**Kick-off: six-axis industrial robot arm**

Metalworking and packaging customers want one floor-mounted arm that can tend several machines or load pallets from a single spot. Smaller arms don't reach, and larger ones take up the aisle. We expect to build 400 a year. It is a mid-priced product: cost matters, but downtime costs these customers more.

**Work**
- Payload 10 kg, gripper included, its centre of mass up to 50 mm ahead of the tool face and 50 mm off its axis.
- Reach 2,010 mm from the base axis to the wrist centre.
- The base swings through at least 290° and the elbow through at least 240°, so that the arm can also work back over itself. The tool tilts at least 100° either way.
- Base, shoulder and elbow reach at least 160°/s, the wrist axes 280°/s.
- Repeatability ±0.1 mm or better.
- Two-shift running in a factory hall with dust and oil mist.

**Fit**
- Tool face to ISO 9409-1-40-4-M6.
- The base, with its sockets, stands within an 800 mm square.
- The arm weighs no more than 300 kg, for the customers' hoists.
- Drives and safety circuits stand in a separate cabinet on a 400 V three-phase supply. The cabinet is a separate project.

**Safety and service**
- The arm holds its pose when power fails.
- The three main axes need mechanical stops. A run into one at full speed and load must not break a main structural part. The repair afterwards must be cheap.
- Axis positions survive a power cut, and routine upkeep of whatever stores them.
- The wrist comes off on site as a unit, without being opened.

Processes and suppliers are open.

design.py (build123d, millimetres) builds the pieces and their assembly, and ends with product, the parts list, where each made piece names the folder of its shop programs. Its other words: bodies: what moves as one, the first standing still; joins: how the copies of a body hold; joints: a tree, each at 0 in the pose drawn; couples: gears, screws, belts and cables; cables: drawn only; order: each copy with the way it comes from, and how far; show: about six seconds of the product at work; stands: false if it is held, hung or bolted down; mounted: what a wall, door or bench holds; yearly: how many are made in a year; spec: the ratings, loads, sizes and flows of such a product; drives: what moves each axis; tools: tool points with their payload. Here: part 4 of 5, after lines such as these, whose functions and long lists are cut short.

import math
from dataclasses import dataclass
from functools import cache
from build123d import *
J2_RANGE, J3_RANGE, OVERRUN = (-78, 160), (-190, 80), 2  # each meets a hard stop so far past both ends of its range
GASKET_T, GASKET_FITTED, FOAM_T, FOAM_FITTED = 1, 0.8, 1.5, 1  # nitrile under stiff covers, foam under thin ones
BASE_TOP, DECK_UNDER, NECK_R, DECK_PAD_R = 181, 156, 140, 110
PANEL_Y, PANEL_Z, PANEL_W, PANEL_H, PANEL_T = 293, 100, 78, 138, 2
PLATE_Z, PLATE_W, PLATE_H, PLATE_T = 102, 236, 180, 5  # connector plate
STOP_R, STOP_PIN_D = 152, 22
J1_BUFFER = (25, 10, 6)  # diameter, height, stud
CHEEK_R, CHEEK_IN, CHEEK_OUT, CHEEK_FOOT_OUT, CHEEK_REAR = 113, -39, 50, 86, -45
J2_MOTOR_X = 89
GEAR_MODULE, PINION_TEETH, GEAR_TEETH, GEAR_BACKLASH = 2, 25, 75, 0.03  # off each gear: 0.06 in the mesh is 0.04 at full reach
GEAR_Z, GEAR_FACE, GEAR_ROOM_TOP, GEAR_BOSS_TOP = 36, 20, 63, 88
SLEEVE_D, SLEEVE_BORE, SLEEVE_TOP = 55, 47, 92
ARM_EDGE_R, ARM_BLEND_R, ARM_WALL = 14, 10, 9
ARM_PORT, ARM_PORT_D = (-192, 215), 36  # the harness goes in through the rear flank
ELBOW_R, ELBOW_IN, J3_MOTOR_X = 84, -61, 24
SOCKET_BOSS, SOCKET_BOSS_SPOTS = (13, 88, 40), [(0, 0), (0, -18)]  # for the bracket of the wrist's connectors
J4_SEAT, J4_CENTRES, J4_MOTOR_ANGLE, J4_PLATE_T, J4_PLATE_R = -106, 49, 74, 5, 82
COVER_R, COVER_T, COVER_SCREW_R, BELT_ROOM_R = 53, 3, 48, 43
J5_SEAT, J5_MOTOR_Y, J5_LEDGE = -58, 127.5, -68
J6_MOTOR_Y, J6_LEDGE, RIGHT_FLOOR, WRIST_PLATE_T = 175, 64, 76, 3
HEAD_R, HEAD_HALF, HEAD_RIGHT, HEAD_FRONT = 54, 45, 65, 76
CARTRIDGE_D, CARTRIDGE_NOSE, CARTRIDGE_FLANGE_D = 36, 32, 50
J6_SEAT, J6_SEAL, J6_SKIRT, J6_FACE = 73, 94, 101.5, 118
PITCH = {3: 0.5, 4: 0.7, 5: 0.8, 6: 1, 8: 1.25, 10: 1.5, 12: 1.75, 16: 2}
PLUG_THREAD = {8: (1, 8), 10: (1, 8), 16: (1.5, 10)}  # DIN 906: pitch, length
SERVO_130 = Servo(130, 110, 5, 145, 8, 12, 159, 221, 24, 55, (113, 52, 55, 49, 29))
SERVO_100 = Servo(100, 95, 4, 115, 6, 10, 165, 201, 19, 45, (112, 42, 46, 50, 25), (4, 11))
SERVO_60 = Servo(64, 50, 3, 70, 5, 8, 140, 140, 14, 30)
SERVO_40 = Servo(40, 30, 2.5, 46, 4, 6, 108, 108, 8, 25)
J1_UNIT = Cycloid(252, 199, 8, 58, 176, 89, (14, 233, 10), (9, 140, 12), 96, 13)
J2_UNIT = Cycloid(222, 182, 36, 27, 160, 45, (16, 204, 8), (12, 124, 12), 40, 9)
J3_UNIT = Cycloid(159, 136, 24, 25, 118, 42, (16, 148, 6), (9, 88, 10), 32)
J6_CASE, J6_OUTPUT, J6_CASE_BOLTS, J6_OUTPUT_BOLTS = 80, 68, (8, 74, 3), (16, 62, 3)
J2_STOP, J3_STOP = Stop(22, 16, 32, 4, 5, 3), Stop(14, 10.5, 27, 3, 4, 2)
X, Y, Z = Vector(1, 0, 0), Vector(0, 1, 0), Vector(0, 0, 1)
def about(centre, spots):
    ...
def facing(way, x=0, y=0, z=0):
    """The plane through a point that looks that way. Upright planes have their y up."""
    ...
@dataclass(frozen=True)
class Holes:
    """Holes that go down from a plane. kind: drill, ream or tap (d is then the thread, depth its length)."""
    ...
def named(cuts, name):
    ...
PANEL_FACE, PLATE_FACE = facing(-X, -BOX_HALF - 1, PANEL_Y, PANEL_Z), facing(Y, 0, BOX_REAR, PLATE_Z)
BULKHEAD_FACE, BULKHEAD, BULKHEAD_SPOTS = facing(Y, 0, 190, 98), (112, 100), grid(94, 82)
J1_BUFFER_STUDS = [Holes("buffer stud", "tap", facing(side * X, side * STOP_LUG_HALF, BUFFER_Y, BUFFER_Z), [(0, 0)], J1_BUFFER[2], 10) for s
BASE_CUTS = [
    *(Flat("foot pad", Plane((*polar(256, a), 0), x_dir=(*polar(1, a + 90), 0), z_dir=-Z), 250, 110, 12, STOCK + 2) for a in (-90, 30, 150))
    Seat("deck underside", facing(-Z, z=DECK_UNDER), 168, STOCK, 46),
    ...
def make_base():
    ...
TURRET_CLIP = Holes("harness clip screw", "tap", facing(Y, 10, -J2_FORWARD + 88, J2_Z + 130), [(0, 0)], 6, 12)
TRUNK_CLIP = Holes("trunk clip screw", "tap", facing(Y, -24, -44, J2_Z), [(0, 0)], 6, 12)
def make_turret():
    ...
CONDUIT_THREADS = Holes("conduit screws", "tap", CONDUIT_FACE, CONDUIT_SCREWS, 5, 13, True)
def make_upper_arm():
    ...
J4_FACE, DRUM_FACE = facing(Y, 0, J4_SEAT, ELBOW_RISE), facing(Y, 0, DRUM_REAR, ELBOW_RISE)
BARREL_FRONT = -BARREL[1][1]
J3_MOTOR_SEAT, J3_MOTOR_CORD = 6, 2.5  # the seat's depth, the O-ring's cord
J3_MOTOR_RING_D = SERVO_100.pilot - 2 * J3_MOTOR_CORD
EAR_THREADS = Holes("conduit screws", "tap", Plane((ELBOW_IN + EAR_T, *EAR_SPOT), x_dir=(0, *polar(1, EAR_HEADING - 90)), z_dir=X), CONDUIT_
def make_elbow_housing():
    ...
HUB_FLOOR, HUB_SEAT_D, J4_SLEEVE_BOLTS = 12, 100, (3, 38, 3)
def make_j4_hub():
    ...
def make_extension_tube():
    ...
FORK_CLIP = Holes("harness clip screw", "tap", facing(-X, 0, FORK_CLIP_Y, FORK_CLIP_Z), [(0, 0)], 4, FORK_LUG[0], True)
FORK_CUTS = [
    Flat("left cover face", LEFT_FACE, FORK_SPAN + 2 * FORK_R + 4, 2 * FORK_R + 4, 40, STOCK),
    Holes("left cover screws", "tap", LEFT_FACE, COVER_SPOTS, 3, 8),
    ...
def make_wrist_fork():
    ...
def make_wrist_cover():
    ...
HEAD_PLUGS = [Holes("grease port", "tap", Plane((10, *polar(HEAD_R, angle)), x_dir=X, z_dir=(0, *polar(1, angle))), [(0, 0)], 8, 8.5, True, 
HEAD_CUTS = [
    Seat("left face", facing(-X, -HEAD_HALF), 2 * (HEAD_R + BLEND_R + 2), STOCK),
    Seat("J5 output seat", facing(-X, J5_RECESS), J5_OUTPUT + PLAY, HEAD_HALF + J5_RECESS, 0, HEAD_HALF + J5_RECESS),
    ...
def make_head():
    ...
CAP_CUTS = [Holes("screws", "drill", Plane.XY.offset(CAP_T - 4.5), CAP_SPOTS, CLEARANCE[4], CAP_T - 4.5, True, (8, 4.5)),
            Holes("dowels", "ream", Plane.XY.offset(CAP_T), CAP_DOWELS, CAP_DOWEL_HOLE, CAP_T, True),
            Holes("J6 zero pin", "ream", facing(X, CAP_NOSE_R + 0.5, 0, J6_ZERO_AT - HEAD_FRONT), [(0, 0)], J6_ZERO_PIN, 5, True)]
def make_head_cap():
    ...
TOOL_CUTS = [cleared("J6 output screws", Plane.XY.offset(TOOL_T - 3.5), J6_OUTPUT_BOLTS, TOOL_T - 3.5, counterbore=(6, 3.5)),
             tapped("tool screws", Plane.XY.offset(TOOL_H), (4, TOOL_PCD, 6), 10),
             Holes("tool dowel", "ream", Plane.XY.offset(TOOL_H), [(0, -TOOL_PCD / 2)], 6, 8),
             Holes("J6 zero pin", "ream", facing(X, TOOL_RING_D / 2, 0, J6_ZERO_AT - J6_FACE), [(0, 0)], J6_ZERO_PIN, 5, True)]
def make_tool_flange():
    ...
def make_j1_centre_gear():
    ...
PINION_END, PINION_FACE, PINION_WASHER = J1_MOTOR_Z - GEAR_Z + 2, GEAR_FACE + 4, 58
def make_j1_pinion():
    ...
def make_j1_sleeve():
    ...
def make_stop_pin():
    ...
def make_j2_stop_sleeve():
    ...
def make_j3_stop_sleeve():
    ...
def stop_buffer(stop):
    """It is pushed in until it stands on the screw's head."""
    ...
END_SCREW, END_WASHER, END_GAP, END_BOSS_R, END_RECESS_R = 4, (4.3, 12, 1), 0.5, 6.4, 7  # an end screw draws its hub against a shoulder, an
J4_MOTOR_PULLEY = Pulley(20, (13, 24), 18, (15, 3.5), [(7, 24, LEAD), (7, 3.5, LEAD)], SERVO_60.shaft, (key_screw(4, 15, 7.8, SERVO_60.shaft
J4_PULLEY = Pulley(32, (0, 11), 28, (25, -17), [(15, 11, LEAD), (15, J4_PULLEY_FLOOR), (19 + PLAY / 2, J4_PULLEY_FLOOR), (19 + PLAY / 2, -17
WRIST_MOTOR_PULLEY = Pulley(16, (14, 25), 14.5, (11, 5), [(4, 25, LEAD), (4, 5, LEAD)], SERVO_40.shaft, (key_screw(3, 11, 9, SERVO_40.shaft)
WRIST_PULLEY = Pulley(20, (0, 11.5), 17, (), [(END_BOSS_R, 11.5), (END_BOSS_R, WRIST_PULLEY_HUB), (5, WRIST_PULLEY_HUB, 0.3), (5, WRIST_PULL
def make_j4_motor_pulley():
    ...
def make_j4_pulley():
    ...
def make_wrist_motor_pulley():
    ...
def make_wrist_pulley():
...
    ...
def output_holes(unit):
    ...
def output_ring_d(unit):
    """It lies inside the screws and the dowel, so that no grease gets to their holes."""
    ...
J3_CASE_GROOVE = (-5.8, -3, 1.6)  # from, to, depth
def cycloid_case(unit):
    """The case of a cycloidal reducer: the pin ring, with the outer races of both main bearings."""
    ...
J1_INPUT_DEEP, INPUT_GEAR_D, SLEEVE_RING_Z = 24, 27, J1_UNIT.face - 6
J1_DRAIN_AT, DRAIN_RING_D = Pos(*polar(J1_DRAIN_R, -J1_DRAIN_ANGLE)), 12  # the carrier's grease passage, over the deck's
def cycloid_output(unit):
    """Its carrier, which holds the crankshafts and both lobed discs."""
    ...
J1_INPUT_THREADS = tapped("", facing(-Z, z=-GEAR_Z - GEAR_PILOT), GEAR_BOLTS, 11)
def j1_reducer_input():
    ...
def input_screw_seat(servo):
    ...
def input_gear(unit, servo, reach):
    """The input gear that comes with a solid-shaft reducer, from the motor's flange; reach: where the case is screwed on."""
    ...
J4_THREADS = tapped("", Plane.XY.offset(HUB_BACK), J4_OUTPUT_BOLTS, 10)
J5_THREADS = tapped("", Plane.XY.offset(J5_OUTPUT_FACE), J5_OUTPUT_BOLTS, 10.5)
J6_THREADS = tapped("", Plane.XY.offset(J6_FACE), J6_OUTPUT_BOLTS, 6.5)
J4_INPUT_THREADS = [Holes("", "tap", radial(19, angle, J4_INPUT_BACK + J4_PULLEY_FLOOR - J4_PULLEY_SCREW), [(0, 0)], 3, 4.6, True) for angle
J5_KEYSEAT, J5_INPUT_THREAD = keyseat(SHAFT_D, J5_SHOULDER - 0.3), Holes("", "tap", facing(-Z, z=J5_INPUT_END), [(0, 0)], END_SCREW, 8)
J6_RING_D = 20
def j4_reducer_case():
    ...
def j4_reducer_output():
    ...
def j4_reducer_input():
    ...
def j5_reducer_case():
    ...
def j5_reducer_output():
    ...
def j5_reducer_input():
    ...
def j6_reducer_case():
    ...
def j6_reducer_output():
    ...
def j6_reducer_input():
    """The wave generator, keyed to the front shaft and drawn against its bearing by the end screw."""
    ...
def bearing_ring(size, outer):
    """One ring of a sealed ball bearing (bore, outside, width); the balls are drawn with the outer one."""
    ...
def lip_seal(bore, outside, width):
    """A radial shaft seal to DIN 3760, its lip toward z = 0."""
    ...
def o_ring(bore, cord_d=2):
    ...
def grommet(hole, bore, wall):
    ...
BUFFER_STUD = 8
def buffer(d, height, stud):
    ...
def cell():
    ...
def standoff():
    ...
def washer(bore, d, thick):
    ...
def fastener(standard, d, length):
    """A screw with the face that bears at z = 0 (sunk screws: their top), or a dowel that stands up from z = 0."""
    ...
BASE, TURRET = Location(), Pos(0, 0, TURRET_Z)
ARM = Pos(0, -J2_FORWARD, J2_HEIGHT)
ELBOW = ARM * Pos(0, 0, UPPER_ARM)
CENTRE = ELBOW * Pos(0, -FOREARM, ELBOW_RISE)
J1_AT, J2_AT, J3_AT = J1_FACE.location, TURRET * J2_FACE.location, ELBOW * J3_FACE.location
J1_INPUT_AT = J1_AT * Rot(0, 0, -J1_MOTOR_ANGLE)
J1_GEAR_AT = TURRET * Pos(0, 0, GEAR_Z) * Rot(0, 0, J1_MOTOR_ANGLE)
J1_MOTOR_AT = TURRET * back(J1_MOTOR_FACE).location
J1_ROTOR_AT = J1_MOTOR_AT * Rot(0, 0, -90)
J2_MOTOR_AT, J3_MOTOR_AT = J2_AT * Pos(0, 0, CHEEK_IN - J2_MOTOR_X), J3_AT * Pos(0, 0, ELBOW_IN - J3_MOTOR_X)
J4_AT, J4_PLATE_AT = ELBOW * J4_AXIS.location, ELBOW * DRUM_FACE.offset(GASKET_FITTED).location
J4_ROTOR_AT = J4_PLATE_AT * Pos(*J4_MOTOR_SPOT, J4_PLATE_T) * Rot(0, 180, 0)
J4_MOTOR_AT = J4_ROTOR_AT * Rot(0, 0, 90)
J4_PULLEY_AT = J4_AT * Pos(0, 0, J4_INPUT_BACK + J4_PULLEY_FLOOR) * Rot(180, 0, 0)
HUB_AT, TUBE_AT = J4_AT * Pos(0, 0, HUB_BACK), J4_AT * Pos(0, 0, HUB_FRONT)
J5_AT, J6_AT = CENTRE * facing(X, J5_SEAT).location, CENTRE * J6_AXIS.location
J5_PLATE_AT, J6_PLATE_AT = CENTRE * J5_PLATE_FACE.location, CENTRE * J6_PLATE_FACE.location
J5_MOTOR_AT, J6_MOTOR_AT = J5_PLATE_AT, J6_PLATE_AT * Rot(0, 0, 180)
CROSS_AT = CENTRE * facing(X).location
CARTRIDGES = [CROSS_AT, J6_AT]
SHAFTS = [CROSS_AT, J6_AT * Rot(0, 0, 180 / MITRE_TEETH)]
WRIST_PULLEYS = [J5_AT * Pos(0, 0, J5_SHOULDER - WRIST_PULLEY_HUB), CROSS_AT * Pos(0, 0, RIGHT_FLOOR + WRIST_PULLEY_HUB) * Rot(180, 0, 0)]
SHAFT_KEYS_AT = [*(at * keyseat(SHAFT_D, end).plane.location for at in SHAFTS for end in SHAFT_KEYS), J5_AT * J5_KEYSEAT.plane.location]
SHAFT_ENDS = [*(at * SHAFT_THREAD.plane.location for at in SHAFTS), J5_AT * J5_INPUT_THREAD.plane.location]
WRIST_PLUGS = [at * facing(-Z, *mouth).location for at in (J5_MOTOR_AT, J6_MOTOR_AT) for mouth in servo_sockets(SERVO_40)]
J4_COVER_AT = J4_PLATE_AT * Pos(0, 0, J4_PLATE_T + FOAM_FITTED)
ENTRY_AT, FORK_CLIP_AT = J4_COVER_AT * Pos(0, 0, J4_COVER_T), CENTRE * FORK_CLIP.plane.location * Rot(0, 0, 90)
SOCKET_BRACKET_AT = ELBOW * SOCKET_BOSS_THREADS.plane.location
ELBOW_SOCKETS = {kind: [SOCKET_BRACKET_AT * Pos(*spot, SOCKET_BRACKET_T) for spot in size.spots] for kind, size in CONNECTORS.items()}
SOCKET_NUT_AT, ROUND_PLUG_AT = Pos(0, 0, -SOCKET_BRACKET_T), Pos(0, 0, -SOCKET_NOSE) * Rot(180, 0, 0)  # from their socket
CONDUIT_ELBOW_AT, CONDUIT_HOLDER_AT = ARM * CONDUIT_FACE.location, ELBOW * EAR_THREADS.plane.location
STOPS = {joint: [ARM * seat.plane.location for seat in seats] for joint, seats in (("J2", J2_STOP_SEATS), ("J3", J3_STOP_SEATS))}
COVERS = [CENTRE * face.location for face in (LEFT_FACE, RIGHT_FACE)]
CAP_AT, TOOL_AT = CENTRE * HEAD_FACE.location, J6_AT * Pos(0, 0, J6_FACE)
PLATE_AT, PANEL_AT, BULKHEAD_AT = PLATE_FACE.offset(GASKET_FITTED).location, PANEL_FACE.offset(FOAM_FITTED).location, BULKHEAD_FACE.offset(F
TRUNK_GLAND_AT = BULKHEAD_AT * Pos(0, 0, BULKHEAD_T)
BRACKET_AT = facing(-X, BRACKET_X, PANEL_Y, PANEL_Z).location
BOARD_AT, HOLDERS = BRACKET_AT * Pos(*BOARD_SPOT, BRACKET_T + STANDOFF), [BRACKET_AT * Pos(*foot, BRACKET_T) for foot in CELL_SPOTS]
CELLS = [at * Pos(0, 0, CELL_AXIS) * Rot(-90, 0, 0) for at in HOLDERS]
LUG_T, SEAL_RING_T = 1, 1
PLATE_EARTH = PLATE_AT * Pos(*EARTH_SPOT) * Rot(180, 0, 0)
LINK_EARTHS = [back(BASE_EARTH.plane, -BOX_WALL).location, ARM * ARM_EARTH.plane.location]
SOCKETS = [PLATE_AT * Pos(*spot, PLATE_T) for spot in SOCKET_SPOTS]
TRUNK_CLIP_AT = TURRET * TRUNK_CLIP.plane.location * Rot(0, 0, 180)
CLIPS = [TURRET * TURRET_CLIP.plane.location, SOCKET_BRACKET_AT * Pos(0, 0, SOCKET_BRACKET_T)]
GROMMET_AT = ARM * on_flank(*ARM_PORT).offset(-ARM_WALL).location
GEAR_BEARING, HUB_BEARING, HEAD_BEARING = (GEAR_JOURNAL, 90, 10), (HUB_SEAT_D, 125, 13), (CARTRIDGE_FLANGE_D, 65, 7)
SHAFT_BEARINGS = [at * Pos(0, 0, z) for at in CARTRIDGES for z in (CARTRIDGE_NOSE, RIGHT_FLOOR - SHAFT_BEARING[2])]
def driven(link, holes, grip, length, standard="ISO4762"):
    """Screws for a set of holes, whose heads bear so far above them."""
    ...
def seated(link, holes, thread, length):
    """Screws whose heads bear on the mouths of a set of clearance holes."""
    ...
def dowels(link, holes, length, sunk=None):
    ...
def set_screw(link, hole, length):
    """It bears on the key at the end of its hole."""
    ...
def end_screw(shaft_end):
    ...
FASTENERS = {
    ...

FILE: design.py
    "J6 pulley screw": end_screw(SHAFT_ENDS[0]),
    "J6 motor pulley screw": set_screw(J6_MOTOR_AT, *WRIST_MOTOR_PULLEY.holes, 5),
    "Cross gear screw": set_screw(SHAFTS[0], MITRE_THREAD, 5),
    "Front gear screw": set_screw(SHAFTS[1], MITRE_THREAD, 5),
    "J6 input screw": end_screw(SHAFT_ENDS[1]),
    "Head plug": ("DIN906", 8, 8, [CENTRE * port.plane.location for port in HEAD_PLUGS]),
    "Cross cartridge screw": driven(CENTRE, named(HEAD_CUTS, "cross cartridge screws"), CARTRIDGE_CUTS[0].depth, 16),
    "Front cartridge screw": driven(CENTRE, named(HEAD_CUTS, "front cartridge screws"), CARTRIDGE_CUTS[0].depth, 16),
    "J6 case screw": driven(CENTRE, named(HEAD_CUTS, "J6 case screws"), 8, 16),
    "Cap screw": driven(CENTRE, named(HEAD_CUTS, "cap screws"), CAP_CUTS[0].depth, 20),
    "Cap dowel": dowels(CENTRE, named(HEAD_CUTS, "cap dowels"), 16, 6),
    "Tool flange screw": driven(J6_AT, J6_THREADS, TOOL_CUTS[0].depth, 12),
    "Left cover screw": driven(CENTRE, named(FORK_CUTS, "left cover screws"), GASKET_FITTED + COVER_T - 0.04, 10, "ISO10642"),
    "Right cover screw": driven(CENTRE, named(FORK_CUTS, "right cover screws"), GASKET_FITTED + COVER_T - 0.04, 10, "ISO10642"),
    "Side panel screw": driven(BASE, named(BASE_CUTS, "side panel screws"), FOAM_FITTED + PANEL_T, 10, "ISO7380"),
    "Connector plate screw": driven(BASE, named(BASE_CUTS, "connector plate screws"), GASKET_FITTED + PLATE_T, 12),
    "Bulkhead screw": driven(BASE, named(BASE_CUTS, "bulkhead screws"), FOAM_FITTED + BULKHEAD_T, 10),
    "Trunk clip screw": driven(TURRET, TRUNK_CLIP, 2, 12),
    "Turret clip screw": driven(TURRET, TURRET_CLIP, 2, 12),
    "Elbow clip screw": ("ISO4762", 6, 16, [CLIPS[1] * Pos(0, 0, 2)]),
    "Socket bracket screw": ("ISO4762", 6, 16, [SOCKET_BRACKET_AT * Pos(*SOCKET_BOSS_SPOTS[1], SOCKET_BRACKET_T)]),
    "Conduit elbow screw": driven(ARM, CONDUIT_THREADS, FITTING_T, 12),
    "Conduit holder screw": driven(ELBOW, EAR_THREADS, FITTING_T, 16),
    "Entry screw": driven(J4_COVER_AT, ENTRY_THREADS, ENTRY[2], 20),
    "Fork clip screw": driven(CENTRE, FORK_CLIP, 2, 12),
    "Socket screw": driven(PLATE_AT, CONNECTOR_PLATE_CUTS[0], 5, 10),
    "Bracket screw": seated(BRACKET_AT, named(BRACKET_CUTS, "foot screws"), 4, 8),
    "Holder screw": driven(BRACKET_AT, named(BRACKET_CUTS, "holder screws"), HOLDER_T - 0.04, 6, "ISO10642"),
    "Plate earth screw": ("ISO4762", 4, 6, [PLATE_EARTH * Pos(0, 0, LUG_T)]),
    "Link earth screw": ("ISO4762", 5, 8, [at * Pos(0, 0, LUG_T) for at in LINK_EARTHS]),
    "Standoff screw": ("ISO4762", 3, 8, [BRACKET_AT * Pos(*spot) * Rot(180, 0, 0) for spot in about(BOARD_SPOT, BOARD_SCREWS)]),
    "Board screw": ("ISO4762", 3, 6, [BOARD_AT * Pos(*spot, BOARD_T) for spot in BOARD_SCREWS]),
}


def fitted(name):
    standard, d, length, places = FASTENERS[name]
    return [place * fastener(standard, d, length) for place in places]


def ring_at(link, z):
    return link * Pos(0, 0, z)


if __name__ == "__main__":
    cover, cover_gasket, plate, shaft, shim, cartridge = make_wrist_cover(), make_cover_gasket(), make_wrist_motor_plate(), make_bevel_shaft(), make_bevel_shim(), make_bevel_cartridge()
    pulley, motor_pulley = make_wrist_pulley(), make_wrist_motor_pulley()
    assembly = Compound(children=[
        BASE * make_base(),  # Base-1
        PANEL_FACE.location * make_panel_gasket(),  # Panel gasket-1
        PANEL_AT * make_side_panel(),  # Side panel-1
        PLATE_FACE.location * make_plate_gasket(),  # Plate gasket-1
        PLATE_AT * make_connector_plate(),  # Connector plate-1
        SOCKETS[0] * bulkhead_socket(),  # Power socket-1
        SOCKETS[1] * bulkhead_socket(),  # Signal socket-1
        BOARD_AT * make_battery_board(),  # Battery board-1
        *[BRACKET_AT * Pos(*spot, BRACKET_T) * standoff() for spot in about(BOARD_SPOT, BOARD_SCREWS)],  # Standoff
        BRACKET_AT * make_battery_bracket(),  # Battery bracket-1
        *[at * cell_holder() for at in HOLDERS],  # Cell holder
        *[at * cell() for at in CELLS],  # Cell
        PLATE_EARTH * washer(4.3, 9, LUG_T),  # Plate earth lug-1
        *[at * washer(5.3, 10, LUG_T) for at in LINK_EARTHS],  # Link earth lug
        BULKHEAD_FACE.location * make_bulkhead_gasket(),  # Bulkhead gasket-1
        BULKHEAD_AT * make_harness_bulkhead(),  # Harness bulkhead-1
        TRUNK_GLAND_AT * trunk_gland(),  # Trunk gland-1
        BULKHEAD_AT * gland_nut(),  # Gland nut-1
        TRUNK_CLIP_AT * harness_clip(HARNESS_D),  # Trunk clip-1
        *[at * harness_clip(CLIP_BORE) for at in CLIPS],  # Harness clip
        GROMMET_AT * grommet(ARM_PORT_D, CLIP_BORE, ARM_WALL),  # Arm grommet-1
        CONDUIT_ELBOW_AT * conduit_elbow(),  # Conduit elbow-1
        CONDUIT_HOLDER_AT * conduit_holder(),  # Conduit holder-1
        SOCKET_BRACKET_AT * make_socket_bracket(),  # Socket bracket-1
        *[at * round_socket(CONNECTORS["power"]) for at in ELBOW_SOCKETS["power"]],  # Elbow power socket
        *[at * SOCKET_NUT_AT * socket_nut(CONNECTORS["power"]) for at in ELBOW_SOCKETS["power"]],  # Elbow power nut
        *[at * ROUND_PLUG_AT * round_plug(CONNECTORS["power"]) for at in ELBOW_SOCKETS["power"]],  # Elbow power plug
        *[at * round_socket(CONNECTORS["encoder"]) for at in ELBOW_SOCKETS["encoder"]],  # Elbow encoder socket
        *[at * SOCKET_NUT_AT * socket_nut(CONNECTORS["encoder"]) for at in ELBOW_SOCKETS["encoder"]],  # Elbow encoder nut
        *[at * ROUND_PLUG_AT * round_plug(CONNECTORS["encoder"]) for at in ELBOW_SOCKETS["encoder"]],  # Elbow encoder plug
        FORK_CLIP_AT * harness_clip(WRIST_CLIP_BORE, FORK_CLIP.d),  # Fork clip-1
        *[stud.plane.location * buffer(*J1_BUFFER) for stud in J1_BUFFER_STUDS],  # J1 buffer
        *[at * make_j2_stop_sleeve() for at in STOPS["J2"]],  # J2 stop sleeve
        *[at * stop_buffer(J2_STOP) for at in STOPS["J2"]],  # J2 buffer
        *[at * make_j3_stop_sleeve() for at in STOPS["J3"]],  # J3 stop sleeve
        *[at * stop_buffer(J3_STOP) for at in STOPS["J3"]],  # J3 buffer
        Pos(0, 0, DECK_UNDER) * make_j1_sleeve(),  # J1 sleeve-1
        J1_AT * cycloid_case(J1_UNIT),  # J1 reducer case-1
        J1_AT * cycloid_output(J1_UNIT),  # J1 reducer output-1
        J1_INPUT_AT * j1_reducer_input(),  # J1 reducer input-1
        ring_at(J1_AT, 0.8) * o_ring(J1_UNIT.spigot),  # J1 case O-ring-1
        ring_at(J1_AT, SLEEVE_RING_Z) * o_ring(SLEEVE_D - 0.4),  # J1 output O-ring-1
        ring_at(J1_AT * J1_DRAIN_AT, J1_UNIT.face - 0.8) * o_ring(DRAIN_RING_D),  # J1 drain O-ring-1

        J1_GEAR_AT * make_j1_centre_gear(),  # J1 centre gear-1
        ring_at(TURRET, GEAR_ROOM_TOP) * bearing_ring(GEAR_BEARING, True),  # Gear bearing outer-1
        ring_at(TURRET, GEAR_ROOM_TOP) * bearing_ring(GEAR_BEARING, False),  # Gear bearing inner-1
        ring_at(TURRET, GEAR_ROOM_TOP + 11) * lip_seal(SLEEVE_D, 72, 8),  # J1 seal-1
        J1_MOTOR_AT * servo_case(SERVO_130),  # J1 motor-1
        J1_ROTOR_AT * servo_rotor(SERVO_130),  # J1 rotor-1
        motor_key(J1_ROTOR_AT, SERVO_130),  # J1 key-1
        J1_ROTOR_AT * make_j1_pinion(),  # J1 pinion-1
        ring_at(J1_ROTOR_AT, PINION_WASHER) * washer(9, 28, 3),  # J1 pinion washer-1
        ring_at(J1_MOTOR_AT, -0.8) * o_ring(SERVO_130.pilot),  # J1 motor O-ring-1
        TURRET * make_turret(),  # Turret-1
        TURRET * facing(-Z, 0, -STOP_R).location * make_stop_pin(),  # Stop pin-1
        J2_AT * cycloid_case(J2_UNIT),  # J2 reducer case-1
        J2_AT * cycloid_output(J2_UNIT),  # J2 reducer output-1
        J2_MOTOR_AT * input_gear(J2_UNIT, SERVO_130, J2_MOTOR_X - CHEEK_IN),  # J2 reducer input-1
        ring_at(J2_AT, 0.8) * o_ring(J2_UNIT.spigot),  # J2 case O-ring-1
        ring_at(J2_AT, J2_UNIT.face - 0.8) * o_ring(output_ring_d(J2_UNIT)),  # J2 output O-ring-1
        ring_at(J2_MOTOR_AT, 20) * Rot(180, 0, 0) * lip_seal(J2_UNIT.hub, 62, 8),  # J2 seal-1
        ring_at(J2_MOTOR_AT, input_screw_seat(SERVO_130)) * washer(8.2, 11.9, SEAL_RING_T),  # J2 sealing ring-1
        J2_MOTOR_AT * servo_case(SERVO_130),  # J2 motor-1
        J2_MOTOR_AT * servo_rotor(SERVO_130),  # J2 rotor-1
        motor_key(J2_MOTOR_AT, SERVO_130),  # J2 key-1
        ring_at(J2_MOTOR_AT, -0.8) * o_ring(SERVO_130.pilot),  # J2 motor O-ring-1
        ARM * make_upper_arm(),  # Upper arm-1
        J3_AT * cycloid_case(J3_UNIT),  # J3 reducer case-1
        J3_AT * cycloid_output(J3_UNIT),  # J3 reducer output-1
        J3_MOTOR_AT * input_gear(J3_UNIT, SERVO_100, J3_MOTOR_X - ELBOW_IN),  # J3 reducer input-1
        ring_at(J3_AT, sum(J3_CASE_GROOVE[:2]) / 2) * o_ring(J3_UNIT.spigot - 3.6),  # J3 case O-ring-1
        ring_at(J3_AT, J3_UNIT.face - 0.8) * o_ring(output_ring_d(J3_UNIT)),  # J3 output O-ring-1
        ring_at(J3_MOTOR_AT, 16) * Rot(180, 0, 0) * lip_seal(J3_UNIT.hub, 47, 7),  # J3 seal-1
        ring_at(J3_MOTOR_AT, input_screw_seat(SERVO_100)) * washer(6.2, 9.9, SEAL_RING_T),  # J3 sealing ring-1
        J3_MOTOR_AT * servo_case(SERVO_100),  # J3 motor-1
        J3_MOTOR_AT * servo_rotor(SERVO_100),  # J3 rotor-1
        motor_key(J3_MOTOR_AT, SERVO_100),  # J3 key-1
        ring_at(J3_MOTOR_AT, (SERVO_100.pilot_h + J3_MOTOR_SEAT) / 2) * o_ring(J3_MOTOR_RING_D, J3_MOTOR_CORD),  # J3 motor O-ring-1
        ELBOW * make_elbow_housing(),  # Elbow housing-1
        J4_PLATE_AT * make_j4_motor_plate(),  # J4 motor plate-1
        ELBOW * DRUM_FACE.location * make_j4_gasket(),  # J4 gasket-1
        ring_at(J4_PLATE_AT, J4_PLATE_T) * make_j4_cover_gasket(),  # J4 cover gasket-1
        J4_COVER_AT * make_j4_cover(),  # J4 cover-1
        ENTRY_AT * cable_entry(),  # Cable entry-1
        J4_MOTOR_AT * servo_case(SERVO_60),  # J4 motor-1
        J4_ROTOR_AT * servo_rotor(SERVO_60),  # J4 rotor-1
        motor_key(J4_ROTOR_AT, SERVO_60),  # J4 key-1
        J4_ROTOR_AT * make_j4_motor_pulley(),  # J4 motor pulley-1
        J4_PULLEY_AT * make_j4_pulley(),  # J4 pulley-1
        ring_at(J4_AT, 51) * Rot(0, 0, J4_MOTOR_ANGLE) * belt(J4_PULLEY, J4_MOTOR_PULLEY, J4_CENTRES),  # J4 belt-1
        J4_AT * j4_reducer_case(),  # J4 reducer case-1
        J4_AT * j4_reducer_output(),  # J4 reducer output-1
        J4_AT * j4_reducer_input(),  # J4 reducer input-1
        ring_at(J4_AT, BARREL_FRONT - 26) * bearing_ring(HUB_BEARING, True),  # Hub bearing outer-1
        ring_at(J4_AT, BARREL_FRONT - 26) * bearing_ring(HUB_BEARING, False),  # Hub bearing inner-1
        ring_at(J4_AT, BARREL_FRONT - 11) * lip_seal(HUB_SEAT_D, 125, 10),  # J4 seal-1
        HUB_AT * make_j4_hub(),  # J4 hub-1
        ring_at(HUB_AT, HUB_FLOOR) * make_j4_sleeve(),  # J4 sleeve-1
        TUBE_AT * make_extension_tube(),  # Extension tube-1
        CENTRE * make_wrist_fork(),  # Wrist fork-1
        *[at * cover_gasket for at in COVERS],  # Cover gasket
        *[ring_at(at, GASKET_FITTED) * cover for at in COVERS],  # Wrist cover
        *[at * plate for at in (J5_PLATE_AT, J6_PLATE_AT)],  # Wrist motor plate
        J5_MOTOR_AT * servo_case(SERVO_40),  # J5 motor-1
        J5_MOTOR_AT * servo_rotor(SERVO_40),  # J5 rotor-1
        J6_MOTOR_AT * servo_case(SERVO_40),  # J6 motor-1
        J6_MOTOR_AT * servo_rotor(SERVO_40),  # J6 rotor-1
        *[motor_key(at, SERVO_40) for at in (J5_MOTOR_AT, J6_MOTOR_AT)],  # Wrist motor key
        *[at * motor_plug(*PLUG_NOSES[0]) for at in WRIST_PLUGS[::2]],  # Wrist motor plug
        *[at * motor_plug(*PLUG_NOSES[1]) for at in WRIST_PLUGS[1::2]],  # Wrist encoder plug
        *[at * motor_pulley for at in (J5_MOTOR_AT, J6_MOTOR_AT)],  # Wrist motor pulley
        *[at * pulley for at in WRIST_PULLEYS],  # Wrist pulley
        ring_at(J5_AT, -33.7) * belt(WRIST_PULLEY, WRIST_MOTOR_PULLEY, J5_MOTOR_Y),  # J5 belt-1
        ring_at(CROSS_AT, 78.7) * belt(WRIST_PULLEY, WRIST_MOTOR_PULLEY, J6_MOTOR_Y),  # J6 belt-1
        J5_AT * j5_reducer_case(),  # J5 reducer case-1
        J5_AT * j5_reducer_output(),  # J5 reducer output-1
        J5_AT * j5_reducer_input(),  # J5 reducer input-1
        ring_at(CROSS_AT, RIGHT_FLOOR - 7) * bearing_ring(HEAD_BEARING, True),  # Head bearing outer-1
        ring_at(CROSS_AT, RIGHT_FLOOR - 7) * bearing_ring(HEAD_BEARING, False),  # Head bearing inner-1
        CENTRE * make_head(),  # Head-1
        *[at * cartridge for at in CARTRIDGES],  # Bevel cartridge
        *[ring_at(at, sum(CARTRIDGE_GROOVE[:2]) / 2) * o_ring(CARTRIDGE_D - 3.6) for at in CARTRIDGES],  # Cartridge O-ring
        *[ring_at(at, SEAL_FLOOR) * lip_seal(*SHAFT_SEAL) for at in CARTRIDGES],  # Cartridge seal
        *[at * bearing_ring(SHAFT_BEARING, True) for at in SHAFT_BEARINGS],  # Shaft bearing outer
        *[at * bearing_ring(SHAFT_BEARING, False) for at in SHAFT_BEARINGS],  # Shaft bearing inner
        *[at * shaft for at in SHAFTS],  # Bevel shaft
        *[at * shim for at in SHAFTS],  # Bevel shim
        *[at * mitre_gear() for at in SHAFTS],  # Mitre gear
        *[at * parallel_key(SHAFT_D) for at in SHAFT_KEYS_AT],  # Shaft key
        *[ring_at(at, END_GAP) * washer(*END_WASHER) for at in SHAFT_ENDS],  # End washer
        J6_AT * j6_reducer_case(),  # J6 reducer case-1
        J6_AT * j6_reducer_output(),  # J6 reducer output-1
        SHAFTS[1] * j6_reducer_input(),  # J6 reducer input-1
        ring_at(J6_AT, J6_FACE - 0.8) * o_ring(J6_RING_D),  # J6 output O-ring-1
        CAP_AT * make_head_cap(),  # Head cap-1
        ring_at(J6_AT, J6_SEAL) * lip_seal(J6_OUTPUT, 78, 6),  # J6 seal-1
        TOOL_AT * make_tool_flange(),  # Tool flange-1
        *fitted("J1 output screw"),  # J1 output screw
        *fitted("J1 dowel"),  # J1 dowel
        *fitted("J1 case screw"),  # J1 case screw
        *fitted("J1 gear screw"),  # J1 gear screw
        *fitted("J1 sleeve screw"),  # J1 sleeve screw
        *fitted("J1 pinion screw"),  # J1 pinion screw
        *fitted("J1 motor screw"),  # J1 motor screw
        *fitted("J1 fill plug"),  # J1 fill plug
        *fitted("J1 drain plug"),  # J1 drain plug
        *fitted("Stop pin screw"),  # Stop pin screw
        *fitted("J2 case screw"),  # J2 case screw
        *fitted("J2 motor screw"),  # J2 motor screw
        *fitted("J2 input screw"),  # J2 input screw
        *fitted("J2 output screw"),  # J2 output screw
        *fitted("J2 dowel"),  # J2 dowel
        *fitted("J2 grease plug"),  # J2 grease plug
        *fitted("J2 outlet plug"),  # J2 outlet plug
        *fitted("J3 outlet plug"),  # J3 outlet plug
        *fitted("J2 stop screw"),  # J2 stop screw
        *fitted("J3 stop screw"),  # J3 stop screw
        *fitted("J3 case screw"),  # J3 case screw
        *fitted("J3 motor screw"),  # J3 motor screw
        *fitted("J3 input screw"),  # J3 input screw
        *fitted("J3 output screw"),  # J3 output screw
        *fitted("J3 dowel"),  # J3 dowel
        *fitted("J3 grease plug"),  # J3 grease plug
        *fitted("J4 case screw"),  # J4 case screw
        *fitted("J4 output screw"),  # J4 output screw
        *fitted("J4 sleeve screw"),  # J4 sleeve screw
        *fitted("J4 motor screw"),  # J4 motor screw
        *fitted("J4 plate screw"),  # J4 plate screw
        *fitted("J4 cover screw"),  # J4 cover screw
        *fitted("Window plug"),  # Window plug
        *fitted("J4 pulley screw"),  # J4 pulley screw
        *fitted("J4 motor pulley screw"),  # J4 motor pulley screw
        *fitted("Tube screw"),  # Tube screw
        *fitted("Tube dowel"),  # Tube dowel
        *fitted("Fork screw"),  # Fork screw
        *fitted("Fork dowel"),  # Fork dowel
        *fitted("J5 case screw"),  # J5 case screw
        *fitted("J5 output screw"),  # J5 output screw
        *fitted("J5 motor screw"),  # J5 motor screw
        *fitted("J5 plate screw"),  # J5 plate screw
        *fitted("J5 pulley screw"),  # J5 pulley screw
        *fitted("J5 motor pulley screw"),  # J5 motor pulley screw
        *fitted("J6 motor screw"),  # J6 motor screw
        *fitted("J6 plate screw"),  # J6 plate screw
        *fitted("J6 pulley screw"),  # J6 pulley screw
        *fitted("J6 motor pulley screw"),  # J6 motor pulley screw
        *fitted("Cross gear screw"),  # Cross gear screw
        *fitted("Front gear screw"),  # Front gear screw
        *fitted("J6 input screw"),  # J6 input screw
        *fitted("Head plug"),  # Head plug
        *fitted("Cross cartridge screw"),  # Cross cartridge screw
        *fitted("Front cartridge screw"),  # Front cartridge screw
        *fitted("J6 case screw"),  # J6 case screw
        *fitted("Cap screw"),  # Cap screw
        *fitted("Cap dowel"),  # Cap dowel
        *fitted("Tool flange screw"),  # Tool flange screw
        *fitted("Left cover screw"),  # Left cover screw
        *fitted("Right cover screw"),  # Right cover screw
        *fitted("Side panel screw"),  # Side panel screw
        *fitted("Connector plate screw"),  # Connector plate screw
        *fitted("Bulkhead screw"),  # Bulkhead screw
        *fitted("Trunk clip screw"),  # Trunk clip screw
        *fitted("Turret clip screw"),  # Turret clip screw
        *fitted("Elbow clip screw"),  # Elbow clip screw
        *fitted("Socket bracket screw"),  # Socket bracket screw
        *fitted("Conduit elbow screw"),  # Conduit elbow screw
        *fitted("Conduit holder screw"),  # Conduit holder screw
        *fitted("Entry screw"),  # Entry screw
        *fitted("Fork clip screw"),  # Fork clip screw
        *fitted("Socket screw"),  # Socket screw
        *fitted("Bracket screw"),  # Bracket screw
        *fitted("Holder screw"),  # Holder screw
        *fitted("Plate earth screw"),  # Plate earth screw
        *fitted("Link earth screw"),  # Link earth screw
        *fitted("Standoff screw"),  # Standoff screw
        *fitted("Board screw"),  # Board screw
    ])


# ================================================================ the product
ORANGE, DARK, MOTOR_BLACK = "#f08a48 paint", "#3f4042 paint", "#47484a paint"
PAINTED_OVER = ("J2 case screw", "J2 output screw", "J3 case screw", "J3 output screw", "Tube screw", "Fork screw")


def point(location, *local):
    return [round(v, 2) for v in (location * Pos(*local or (0, 0, 0))).position]


def way(location, *local):
    return [round(v, 4) for v in (location * Pos(*local or (0, 0, 1))).position - location.position]


def copies(*names):
    """A copy's name stays; a fastener's gives all its copies, any other piece's its first."""
    return [copy for name in names for copy in ([name] if name[-2] == "-" else [f"{name}-{k + 1}" for k in range(len(FASTENERS[name][3]) if name in FASTENERS else 1)])]


def both(*names):
    return [f"{name}-{k}" for name in names for k in (1, 2)]


def made(name, material, finish):
    return {name: {"folder": name.lower().replace(" ", "_"), "material": material, "finish": finish}}


def threads(holes):
    return [{"male": False, "d": cut.d, "pitch": cut.pitch, "from": point(cut.plane.location, *spot), "to": point(cut.plane.location, *spot, -cut.depth)} for cut in (holes if isinstance(holes, list) else [holes]) for spot in cut.spots]


def with_stud(name, what, grams, material, finish, d, pitch, length):
    return {name: {"bought": what, "grams": grams, "material": material, "finish": finish, "threads": [{"male": True, "d": d, "pitch": pitch, "from": [0, 0, 0], "to": [0, 0, -length]}]}}


def connector(kind, what, grams, nut_grams):
    size = CONNECTORS[kind]
    coupling = Holes("", "tap", facing(-Z, z=-SOCKET_NOSE), [(0, 0)], size.coupling, COUPLING_L + 2, fine=1)
    socket = with_stud(f"Elbow {kind} socket", f"panel socket {what}", grams, "brass", "nickel", size.panel, size.pitch, SOCKET_NOSE)
    socket[f"Elbow {kind} socket"]["threads"] += threads(coupling)
    return (socket | with_stud(f"Elbow {kind} plug", f"moulded plug {what}", 0.6 * grams, "PA6", "black plastic", size.coupling, 1, COUPLING_L)
            | bought(f"Elbow {kind} nut", f"lock nut M{size.panel}x{size.pitch}", nut_grams, "nickel", Holes("", "tap", Plane.XY, [(0, 0)], size.panel, NUT_T, fine=size.pitch), "brass"))


def bought(name, what, grams, finish="steel", holes=None, material="steel"):
    return {name: {"bought": what, "grams": grams, "material": material, "finish": finish, **({"threads": threads(holes)} if holes else {})}}


def motor(joint, servo, rating, grams, finish=MOTOR_BLACK):
    what = f"AC servo motor {rating} with 24 V brake and multi-turn absolute encoder"
    return bought(f"{joint} motor", what, 0.8 * grams, finish, None if servo.socket else servo_threads(servo)) | bought(f"{joint} rotor", what, 0.2 * grams, holes=shaft_thread(servo) if servo.socket else None)


def reducer(joint, what, grams, finish, holes, input_holes=None):
    return bought(f"{joint} reducer case", what, grams[0], finish) | bought(f"{joint} reducer output", what, grams[1], holes=holes) | bought(f"{joint} reducer input", what, grams[2], holes=input_holes)


def bearing(name, what, grams):
    return bought(f"{name} outer", what, 0.65 * grams) | bought(f"{name} inner", what, 0.35 * grams)


def rubber(name, what, grams):
    return bought(name, what, grams, "black rubber", material="rubber NBR")


PIECES = {
    **made("Base", "cast iron", DARK), **made("Side panel", "steel DC01", DARK), **made("Connector plate", "mild steel S235", DARK), **made("Harness bulkhead", "steel DC01", "zinc steel"),
    **made("Panel gasket", "foam", "black rubber"), **made("Plate gasket", "rubber NBR", "black rubber"), **made("Bulkhead gasket", "foam", "black rubber"),
    **made("Battery board", "FR4", "green plastic"), **made("Battery bracket", "mild steel S235", "zinc steel"), **made("J1 sleeve", "steel C45", "blackened steel"),
    **made("J1 centre gear", "case-hardening steel 16MnCr5", "steel"), **made("J1 pinion", "case-hardening steel 16MnCr5", "steel"),
    **made("Turret", "ductile iron", ORANGE), **made("Stop pin", "alloy steel 42CrMo4", ORANGE), **made("Upper arm", "ductile iron", ORANGE),
    **made("Elbow housing", "aluminium A356", ORANGE), **made("J4 motor plate", "mild steel S235", ORANGE), **made("J4 gasket", "rubber NBR", "black rubber"),
    **made("J4 cover", "mild steel S235", ORANGE), **made("J4 cover gasket", "foam", "black rubber"), **made("Socket bracket", "mild steel S235", ORANGE),
    **made("J2 stop sleeve", "mild steel S235", ORANGE), **made("J3 stop sleeve", "mild steel S235", ORANGE),
    **made("J4 motor pulley", "aluminium 6061-T6", "aluminium"), **made("J4 pulley", "aluminium 6061-T6", "aluminium"),
    **made("J4 hub", "aluminium 6061-T6", ORANGE), **made("J4 sleeve", "acetal (POM)", "white plastic"), **made("Extension tube", "aluminium A356", ORANGE),
    **made("Wrist fork", "aluminium A356", ORANGE), **made("Wrist cover", "aluminium 5052-H32", ORANGE), **made("Cover gasket", "rubber NBR", "black rubber"),
    **made("Wrist motor plate", "mild steel S235", "zinc steel"), **made("Wrist motor pulley", "aluminium 6061-T6", "aluminium"), **made("Wrist pulley", "aluminium 6061-T6", "aluminium"),
    **made("Head", "aluminium A356", ORANGE), **made("Head cap", "aluminium 6061-T6", ORANGE), **made("Bevel cartridge", "aluminium 7075-T6", "aluminium"),
    **made("Bevel shaft", "alloy steel 42CrMo4", "steel"), **made("Bevel shim", "steel C45", "steel"), **made("Tool flange", "alloy steel 42CrMo4", "blackened steel"),
    **motor("J1", SERVO_130, "400 V 3 kW 9.55 N m, 130 frame, oil-sealed shaft,", 11500), **motor("J2", SERVO_130, "400 V 3 kW 9.55 N m, 130 frame, oil-sealed shaft,", 11500), **motor("J3", SERVO_100, "400 V 1.5 kW 4.8 N m, 100 frame,", 6000),
    **motor("J4", SERVO_60, "200 V 400 W 1.27 N m, 60 frame,", 1700, "#7d7f80 paint"), **motor("J5", SERVO_40, "200 V 150 W 0.48 N m, 40 frame,", 750), **motor("J6", SERVO_40, "200 V 150 W 0.48 N m, 40 frame,", 750),
    **reducer("J1", "hollow cycloidal reducer, RV-100C class, 36.75:1, 980 N m", (9000, 10500, 1500), DARK, output_holes(J1_UNIT)[0], J1_INPUT_THREADS),
    **reducer("J2", "cycloidal reducer, RV-125N class, 121:1, 1225 N m", (5000, 8900, 450), ORANGE, output_holes(J2_UNIT)[0]),
    **reducer("J3", "cycloidal reducer, RV-42N class, 121:1, 412 N m", (2200, 4100, 250), ORANGE, output_holes(J3_UNIT)[0]),
    **reducer("J4", "hollow strain wave reducer with crossed-roller bearing, size 25, 50:1, 51 N m", (700, 700, 250), "steel", J4_THREADS, J4_INPUT_THREADS),
    **reducer("J5", "strain wave reducer with input shaft and crossed-roller bearing, size 17, 80:1, 29 N m", (420, 210, 100), "steel", J5_THREADS, J5_INPUT_THREAD),
    **reducer("J6", "strain wave reducer with crossed-roller bearing, size 17, 50:1, 21 N m", (270, 370, 70), "blackened steel", J6_THREADS),
    **bearing("Gear bearing", "ball bearing 6814-2RS C3 70x90x10", 140), **bearing("Hub bearing", "ball bearing 6820-2RS C3 100x125x13", 310), **bearing("Head bearing", "ball bearing 6810-2RS C3 50x65x7", 52),
    **bearing("Shaft bearing", "ball bearing 6900-2RS C3 10x22x6", 10), **bought("Mitre gear", "hardened mitre gear, module 1.5, 20 teeth, bore 10 with keyway", 55, "blackened steel", MITRE_THREAD),
    **rubber("J4 belt", "timing belt HTD 230-5M-9", 9), **rubber("J5 belt", "timing belt HTD 345-5M-9", 13), **rubber("J6 belt", "timing belt HTD 440-5M-9", 16),
    **rubber("J1 seal", "shaft seal DIN 3760 55x72x8", 22), **rubber("J2 seal", "shaft seal DIN 3760 40x62x8", 22), **rubber("J3 seal", "shaft seal DIN 3760 32x47x7", 12),
    **rubber("J4 seal", "shaft seal DIN 3760 100x125x10", 60), **rubber("J6 seal", "shaft seal 68x78x6", 12), **rubber("Cartridge seal", "shaft seal 13x19x3", 1),
    **rubber("Arm grommet", "split cable grommet 16x36x9", 14), **bought("Harness clip", "rubber-lined cable clamp DIN 3016, 16x15", 12, "zinc steel"), **bought("Trunk clip", "rubber-lined cable clamp DIN 3016, 23x15", 15, "zinc steel"),
    **with_stud("Trunk gland", "split cable gland M40x1.5 with 13-hole insert", 45, "PA6", "grey plastic", TRUNK_GLAND, GLAND_PITCH, 9),
    **bought("Cable entry", "split cable entry frame 44x24 with 4-hole insert", 16, "black plastic", material="PA6"), **bought("Fork clip", "rubber-lined cable clamp DIN 3016, 10x9", 4, "zinc steel"),
    **bought("Conduit elbow", "split flanged elbow for corrugated conduit NW 23, with strain relief", 45, "black plastic", material="PA6"),
    **bought("Conduit holder", "holder for corrugated conduit NW 23, with locking rib and lid", 18, "black plastic", material="PA6"),
    **connector("power", "M12, M-coded, 5 poles and earth, 630 V 8 A", 25, 2.8), **connector("encoder", "M8, A-coded, 8 poles, screened, 30 V 1.5 A", 12, 1.4),
    **bought("Gland nut", "split lock nut M40x1.5", 5, "grey plastic", Holes("", "tap", Plane.XY, [(0, 0)], TRUNK_GLAND, 5, fine=GLAND_PITCH), "PA6"),
    **bought("Wrist motor plug", "latched, keyed angle plug, 6 poles at 3 mm pitch, 600 V 5 A", 1.5, "black plastic", material="PA6"),
    **bought("Wrist encoder plug", "latched, keyed angle plug, 8 poles at 2 mm pitch in a screened shell, 50 V 1 A", 2, "grey plastic", material="PA6"),
    "Cell holder": {"bought": "snap-in clip for an AA cell", "grams": 3, "material": "PA6", "finish": "black plastic", "flexible": True},
    **bought("J2 sealing ring", "copper sealing ring DIN 7603 A 8x12x1", 0.5, "copper", material="copper"), **bought("J3 sealing ring", "copper sealing ring DIN 7603 A 6x10x1", 0.4, "copper", material="copper"),
    **with_stud("J1 buffer", "polyurethane buffer {}x{} with M{} stud".format(*J1_BUFFER), 14, "rubber", "black rubber", J1_BUFFER[2], PITCH[J1_BUFFER[2]], BUFFER_STUD),
    **bought("J2 buffer", "cellular polyurethane buffer 16x26", 3, "#d9a066 plastic", material="rubber"), **bought("J3 buffer", "cellular polyurethane buffer 10.5x22", 1, "#d9a066 plastic", material="rubber"),
    **{name: {"bought": f"ORING {d}x2", "finish": "black rubber"} for name, d in (("J1 drain O-ring", DRAIN_RING_D), ("Cartridge O-ring", CARTRIDGE_D - 4), ("J6 output O-ring", J6_RING_D),
                                                                               ("J3 case O-ring", J3_UNIT.spigot - 4), ("J3 output O-ring", output_ring_d(J3_UNIT)))},
    "J3 motor O-ring": {"bought": f"ORING {J3_MOTOR_RING_D:g}x{J3_MOTOR_CORD}", "finish": "black rubber"},
    **{f"{joint} {where} O-ring": {"bought": f"ORING {d}x2", "finish": "black rubber"} for joint, unit, servo in (("J1", J1_UNIT, SERVO_130), ("J2", J2_UNIT, SERVO_130))
       for where, d in (("case", unit.spigot), ("output", SLEEVE_D if unit is J1_UNIT else output_ring_d(unit)), ("motor", servo.pilot))},
    **bought("J1 key", "parallel key DIN 6885 A 8x7x32", 13), **bought("J2 key", "parallel key DIN 6885 A 8x7x32", 13), **bought("J3 key", "parallel key DIN 6885 A 6x6x28", 8),
    **bought("J4 key", "parallel key DIN 6885 A 5x5x22", 4), **bought("Wrist motor key", "parallel key DIN 6885 A 3x3x16", 1), **bought("Shaft key", "parallel key DIN 6885 A 3x3x8", 0.5), **bought("End washer", "washer ISO 7093 M4", 0.8),
    **bought("J1 pinion washer", "washer ISO 7094 M8", 13), **bought("Plate earth lug", "ring terminal M4 for 2.5 mm2", 0.5, "brass", material="brass"), **bought("Link earth lug", "ring terminal M5 for 2.5 mm2", 0.5, "brass", material="brass"),
    **bought("Power socket", "heavy-duty connector, bulkhead housing 16B with 40-pole insert, 500 V 16 A", 260, "grey paint", material="aluminium"),
    **bought("Signal socket", "heavy-duty connector, bulkhead housing 16B with 72-pole insert, 250 V 10 A", 240, "grey paint", material="aluminium"),
    **bought("Cell", "lithium cell ER14505 3.6 V, not rechargeable, with its own two-core lead and plug", 19, "#5a3f9a plastic"),
    "Standoff": {"bought": f"STANDOFF M3x{STANDOFF}"},
    **{name: {"bought": f"{standard} {'M' * (standard != 'ISO2338')}{d}x{length}", "finish": ORANGE if name in PAINTED_OVER else "blackened steel"} for name, (standard, d, length, _) in FASTENERS.items() if standard != "DIN906"},
    **{name: {"bought": f"taper plug DIN 906 M{d}x{PLUG_THREAD[d][0]}", "grams": round(d * d * length / 220, 1), "material": "steel", "finish": "zinc steel", "threads": [{"male": True, "d": d, "pitch": PLUG_THREAD[d][0], "from": [0, 0, 0], "to": [0, 0, -length]}]}
       for name, (standard, d, length, _) in FASTENERS.items() if standard == "DIN906"},
}

BODIES = {
    "base": copies("Base"),
    "turret": copies("Turret", "J1 reducer case", "J1 case O-ring", "J1 case screw", "Gear bearing outer", "J1 seal", "J1 motor", "J1 motor O-ring", "J1 motor screw", "J1 fill plug", "Stop pin", "Stop pin screw",
                     "J2 reducer case", "J2 case O-ring", "J2 case screw", "J2 seal", "J2 motor", "J2 motor O-ring", "J2 motor screw", "J2 grease plug", "Trunk clip", "Trunk clip screw", "Harness clip-1", "Turret clip screw"),
    "J1 centre gear": copies("J1 centre gear", "J1 reducer input", "J1 gear screw", "Gear bearing inner"),
    "J1 rotor": copies("J1 rotor", "J1 key", "J1 pinion", "J1 pinion washer", "J1 pinion screw"),
    "J2 rotor": copies("J2 rotor", "J2 key", "J2 reducer input", "J2 sealing ring", "J2 input screw"),
    "upper arm": copies("Upper arm", "J2 reducer output", "J2 output O-ring", "J2 output screw", "J2 dowel", "J3 reducer output", "J3 output O-ring", "J3 output screw", "J3 dowel", "J2 outlet plug", "J3 outlet plug", "Arm grommet",
                        "Conduit elbow", "Conduit elbow screw", "Link earth lug-2", "Link earth screw-2", "J2 stop screw", "J3 stop screw", *both("J2 stop sleeve", "J2 buffer", "J3 stop sleeve", "J3 buffer")),
    "J3 rotor": copies("J3 rotor", "J3 key", "J3 reducer input", "J3 sealing ring", "J3 input screw"),
    "elbow": copies("Elbow housing", "J3 reducer case", "J3 case O-ring", "J3 case screw", "J3 seal", "J3 motor", "J3 motor O-ring", "J3 motor screw", "J3 grease plug", "J4 motor plate", "J4 plate screw", "J4 motor", "J4 motor screw",
                    "J4 belt", "J4 gasket", "Window plug", "J4 cover gasket", "J4 cover", "J4 cover screw", "Cable entry", "Entry screw", "J4 reducer case", "J4 case screw", "Hub bearing outer", "J4 seal", "Harness clip-2", "Elbow clip screw",
                    "Conduit holder", "Conduit holder screw", "Socket bracket", "Socket bracket screw", *both(*(f"Elbow {kind} {part}" for kind in CONNECTORS for part in ("socket", "nut", "plug")))),
    "J4 rotor": copies("J4 rotor", "J4 key", "J4 motor pulley", "J4 motor pulley screw"),
    "J4 input": copies("J4 reducer input", "J4 pulley", "J4 pulley screw"),
    "forearm": copies("J4 hub", "J4 reducer output", "J4 output screw", "Hub bearing inner", "J4 sleeve", "J4 sleeve screw", "Extension tube", "Tube screw", "Tube dowel", "Wrist fork", "Fork screw", "Fork dowel", "Cover gasket-1", "Cover gasket-2",
                      "Wrist cover-1", "Wrist cover-2", "Left cover screw", "Right cover screw", "Wrist motor plate-1", "Wrist motor plate-2", "J5 motor", "J5 motor screw", "J5 plate screw", "J6 motor", "J6 motor screw", "J6 plate screw",
                      "J5 belt", "J6 belt", "J5 reducer case", "J5 case screw", "Head bearing outer", "Fork clip", "Fork clip screw", *both("Wrist motor plug", "Wrist encoder plug")),
    "J5 rotor": copies("J5 rotor", "Wrist motor key-1", "Wrist motor pulley-1", "J5 motor pulley screw"),
    "J5 input": copies("J5 reducer input", "Shaft key-5", "Wrist pulley-1", "End washer-3", "J5 pulley screw"),
    "head": copies("Head", "J5 reducer output", "J5 output screw", "Head bearing inner", "Bevel cartridge-1", "Bevel cartridge-2", "Cross cartridge screw", "Front cartridge screw", *(f"Shaft bearing outer-{k}" for k in (1, 2, 3, 4)),
                   "J6 reducer case", "J6 case screw", "Head cap", "Cap screw", "Cap dowel", "J6 seal", "Head plug", "Cartridge O-ring-1", "Cartridge O-ring-2", "Cartridge seal-1", "Cartridge seal-2"),
    "J6 rotor": copies("J6 rotor", "Wrist motor key-2", "Wrist motor pulley-2", "J6 motor pulley screw"),
    "J6 cross shaft": copies("Bevel shaft-1", "Bevel shim-1", "Mitre gear-1", "Cross gear screw", "Shaft bearing inner-1", "Shaft bearing inner-2", "Shaft key-1", "Shaft key-2", "Wrist pulley-2", "End washer-1", "J6 pulley screw"),
    "J6 input": copies("Bevel shaft-2", "Bevel shim-2", "Mitre gear-2", "Front gear screw", "Shaft bearing inner-3", "Shaft bearing inner-4", "Shaft key-3", "Shaft key-4", "J6 reducer input", "End washer-2", "J6 input screw"),

    "tool flange": copies("Tool flange", "J6 reducer output", "J6 output O-ring", "Tool flange screw"),
}

# Seals and dowels (m6 in H7) are drawn at their nominal size, without their oversize
PRESSED = [("Gear bearing inner", "J1 centre gear"), ("Hub bearing outer", "Elbow housing"), ("Head bearing outer", "Wrist fork"), *((f"Shaft bearing inner-{k}", f"Bevel shaft-{(k + 1) // 2}") for k in (1, 2, 3, 4)),
           ("J1 seal", "Turret"), ("J2 seal", "Turret"), ("J3 seal", "Elbow housing"), ("J4 seal", "Elbow housing"), ("J6 seal", "Head cap"), ("Cartridge seal-1", "Bevel cartridge-1"), ("Cartridge seal-2", "Bevel cartridge-2"),
           ("J1 dowel", "J1 reducer output"), ("J2 dowel", "J2 reducer output"), ("J3 dowel", "J3 reducer output"), ("Tube dowel", "J4 hub"), ("Fork dowel", "Extension tube"), ("Cap dowel-1", "Head"), ("Cap dowel-2", "Head"),
           *zip(both("J2 buffer", "J3 buffer"), both("J2 stop sleeve", "J3 stop sleeve"))]
BONDED = [("Gear bearing outer", "Turret"), ("Hub bearing inner", "J4 hub"), ("Head bearing inner", "Bevel cartridge-1"), ("Shaft bearing outer-1", "Bevel cartridge-1"), ("Shaft bearing outer-3", "Bevel cartridge-2")]
JOINS = {"press": PRESSED, "glue": BONDED, "clamp": [(f"Cell-{k}", f"Cell holder-{k}") for k in (1, 2)], "snap": list(zip(both("Wrist motor plug", "Wrist encoder plug"), ("J5 motor", "J6 motor") * 2))}


def hinge(name, on, moves, at, axis, *limits):
    return {"name": name, "type": "hinge", "on": on, "moves": moves, "at": point(at), "axis": list(axis), **({"range": list(limits)} if limits else {})}


JOINTS = [
    hinge("J1", "base", "turret", TURRET, Z, -165, 165),
    hinge("J2", "turret", "upper arm", J2_AT, X, *J2_RANGE),
    hinge("J3", "upper arm", "elbow", J3_AT, X, *J3_RANGE),
    hinge("J4", "elbow", "forearm", HUB_AT, -Y, -185, 185),
    hinge("J5", "forearm", "head", CENTRE, X, -120, 120),
    hinge("J6", "head", "tool flange", TOOL_AT, -Y, -360, 360),
    *(hinge(name, on, name, at, axis) for name, on, at, axis in (
        ("J1 centre gear", "turret", J1_GEAR_AT, Z), ("J1 rotor", "turret", J1_ROTOR_AT, Z), ("J2 rotor", "turret", J2_MOTOR_AT, X), ("J3 rotor", "elbow", J3_MOTOR_AT, X),
        ("J4 input", "elbow", J4_PULLEY_AT, -Y), ("J4 rotor", "elbow", J4_ROTOR_AT, -Y), ("J5 input", "forearm", J5_AT, X), ("J5 rotor", "forearm", J5_MOTOR_AT, X),
        ("J6 input", "head", ring_at(J6_AT, HEAD_RIGHT), -Y), ("J6 cross shaft", "head", ring_at(CROSS_AT, HEAD_RIGHT), X), ("J6 rotor", "forearm", J6_MOTOR_AT, X))),
]


def geared(follows, joint, ratio):
    return {"follows": follows, "drive": joint, "ratio": ratio, "between": copies(f"{joint} reducer input", f"{joint} reducer output"), "unit": True}


COUPLES = [
    geared("J1 centre gear", "J1", -36.75), geared("J2 rotor", "J2", 121), geared("J3 rotor", "J3", -121), geared("J4 input", "J4", -50), geared("J5 input", "J5", -80), geared("J6 input", "J6", -50),
    {"follows": "J1 rotor", "drive": "J1 centre gear", "ratio": -GEAR_TEETH / PINION_TEETH, "between": copies("J1 pinion", "J1 centre gear")},
    {"follows": "J4 rotor", "drive": "J4 input", "between": copies("J4 motor pulley", "J4 pulley"), "belt": "J4 belt-1"},
    {"follows": "J5 rotor", "drive": "J5 input", "between": ["Wrist motor pulley-1", "Wrist pulley-1"], "belt": "J5 belt-1"},
    {"follows": "J6 cross shaft", "drive": "J6 input", "ratio": -1, "between": ["Mitre gear-1", "Mitre gear-2"]},
    {"follows": "J6 rotor", "drive": "J6 cross shaft", "between": ["Wrist motor pulley-2", "Wrist pulley-2"], "belt": "J6 belt-1"},  # this rotor also turns with J5's tilt, see "with"
]

# At the joint: the motor's torque times the ratio and the efficiency (0.8 cycloidal, 0.7 strain wave), or the reducer's rating if that is less.
# J2's peak is for emergency stops, when it puts 3230 N m on J1's main bearing, which bears 4900 for a moment; in work the controller
# holds J2 to 10 rad/s2 at full reach, which puts 2190 N m there, of the 2450 allowed.
DRIVES = [{"joint": joint, "by": copies(f"{joint} motor", f"{joint} rotor"), "rated": rated, "peak": peak, "speed": speed, "brake": True, **({"with": "J5"} if joint == "J6" else {})}
          for joint, rated, peak, speed in (("J1", 840, 2450, 186), ("J2", 920, 2770, 185), ("J3", 412, 1030, 180), ("J4", 51, 127, 360), ("J5", 29, 56, 320), ("J6", 21, 44, 450))]


def put(names, way_in=None, travel=0, **more):
    names = [names] if isinstance(names, str) else names
    return {"put": names if names[0][0] == "@" else copies(*names), **({"from": [round(v, 4) for v in way_in], "travel": travel} if way_in else {}), **more}


def screwed(name, travel=0):
    _, _, length, places = FASTENERS[name]
    return put(name, way(places[0]), travel or length + 15)


def screwed_radially(name):
    _, _, length, places = FASTENERS[name]
    return [put(f"{name}-{k + 1}", way(place), length + 15) for k, place in enumerate(places)]


def shaft_key(k):
    return put(f"Shaft key-{k}", way(SHAFT_KEYS_AT[k - 1]), 10)


def screwed_in_pockets(name, link):
    """Flange screws, each laid into its pocket from the side."""
    steps = []
    for k, place in enumerate(FASTENERS[name][3]):
        out = Vector(point(place)) - Vector(point(link))
        out = Vector(out.X, 0, out.Z).normalized() * 80
        steps.append({"put": [f"{name}-{k + 1}"], "path": [[0, -FASTENERS[name][2] - 2, 0], [round(v, 2) for v in out]]})
    return steps


def group(name, steps, way_in, travel):
    return [{"group": name, "steps": steps}, put(f"@{name}", way_in, travel)]


def unit_parts(joint):
    return put([f"{joint} reducer {part}" for part in ("case", "output", "input")])


def rings(name, k=1):
    return [f"{name} outer-{k}", f"{name} inner-{k}"]


# An input gear is listed with its reducer; the fitter screws it to the motor and puts both in through the seal
def main_drive(joint):
    """A cycloidal reducer from the arm's side, then the seal and the motor from the other."""
    in_seat, on_motor = ([put("J3 motor O-ring", X, 100)], []) if joint == "J3" else ([], [put(f"{joint} motor O-ring", -X, 60)])
    return [*group(f"{joint} reducer", [unit_parts(joint), put(f"{joint} case O-ring", X, 140), put(f"{joint} output O-ring", -X, 10), screwed(f"{joint} dowel")], -X, 230), screwed(f"{joint} case screw"), put(f"{joint} seal", X, 100), *in_seat,
            *group(f"{joint} motor", [put([f"{joint} motor", f"{joint} rotor"]), put(f"{joint} key", -Y, 20), *on_motor], X, 140), screwed(f"{joint} motor screw", 220),
            put(f"{joint} sealing ring", -X, 150), screwed(f"{joint} input screw", 150), screwed(f"{joint} grease plug", 60)]


def bevel_cartridge(k, name, out):
    return [put(f"Bevel cartridge-{k}"), put(f"Cartridge O-ring-{k}", -out, 35), put(f"Cartridge seal-{k}", out, 15), put(f"Bevel shaft-{k}", -out, 70), put(rings("Shaft bearing", 2 * k), out, 20), put(rings("Shaft bearing", 2 * k - 1), -out, 30),
            put(f"Bevel shim-{k}", -out, 25), shaft_key(2 * k - 1), put(f"Mitre gear-{k}", -out, 25), screwed(f"{name} gear screw"), shaft_key(2 * k)]


def wrist_motor(joint, k, at, out):
    steps = [put([f"{joint} motor", f"{joint} rotor"]), put(f"Wrist motor plate-{k}", out, 30), screwed(f"{joint} motor screw"), put(f"Wrist motor key-{k}", way(at, 1, 0, 0), 10), put(f"Wrist motor pulley-{k}", out, 25), screwed(f"{joint} motor pulley screw")]
    return [*group(f"{joint} motor", steps, out, 160), screwed(f"{joint} plate screw", 45), put([f"Wrist motor plug-{k}", f"Wrist encoder plug-{k}"], -out, 60)]


def stops(joint):
    return [put(f"{joint} {part}-{k}", way(at), 45) for k, at in enumerate(STOPS[joint], 1) for part in ("stop sleeve", "stop screw", "buffer")]


# The wrist's belts are endless: each is laid over its pulleys with the motor slid in
TURRET_STEPS = [
    put("Turret"), put("J1 seal", -Z, 100),
    *group("J1 reducer", [unit_parts("J1"), put("J1 case O-ring", Z, 50), put("J1 output O-ring", -Z, 10), put("J1 drain O-ring", -Z, 10), screwed("J1 dowel"), put("J1 centre gear", Z, 20), screwed("J1 gear screw"), put(rings("Gear bearing"), Z, 20)], -Z, 100),
    screwed("J1 case screw", 110), put("Stop pin", -Z, 70), screwed("Stop pin screw"), screwed("J1 fill plug", 60),
    *group("J1 motor", [put(["J1 motor", "J1 rotor"]), put("J1 key", way(J1_ROTOR_AT, 1, 0, 0), 20), put("J1 motor O-ring", -Z, 60), put("J1 pinion", -Z, 60), put("J1 pinion washer", -Z, 25), screwed("J1 pinion screw")], Z, 420),
    screwed("J1 motor screw", 330), *main_drive("J2")]
ELBOW_STEPS = [
    put("Elbow housing"), *main_drive("J3"),
    *group("J4 reducer", [unit_parts("J4"), put("J4 pulley", Y, 25), *screwed_radially("J4 pulley screw")], Y, 120), screwed("J4 case screw", 100),
    put(rings("Hub bearing"), -Y, 40), put("J4 seal", -Y, 25), put("J4 hub", -Y, 120), screwed("J4 output screw", 190), put("J4 sleeve", -Y, 260), screwed("J4 sleeve screw", 170),
    put("J4 gasket", Y, 20),
    *group("J4 motor", [put("J4 motor plate"), put(["J4 motor", "J4 rotor"], Y, 40), screwed("J4 motor screw"), put("J4 key", way(J4_ROTOR_AT, 1, 0, 0), 10), put("J4 motor pulley", -Y, 35), screwed("J4 motor pulley screw"),
                        put("J4 belt", -Y, 20)], Y, 60),
    screwed("J4 plate screw"), screwed("Window plug")]
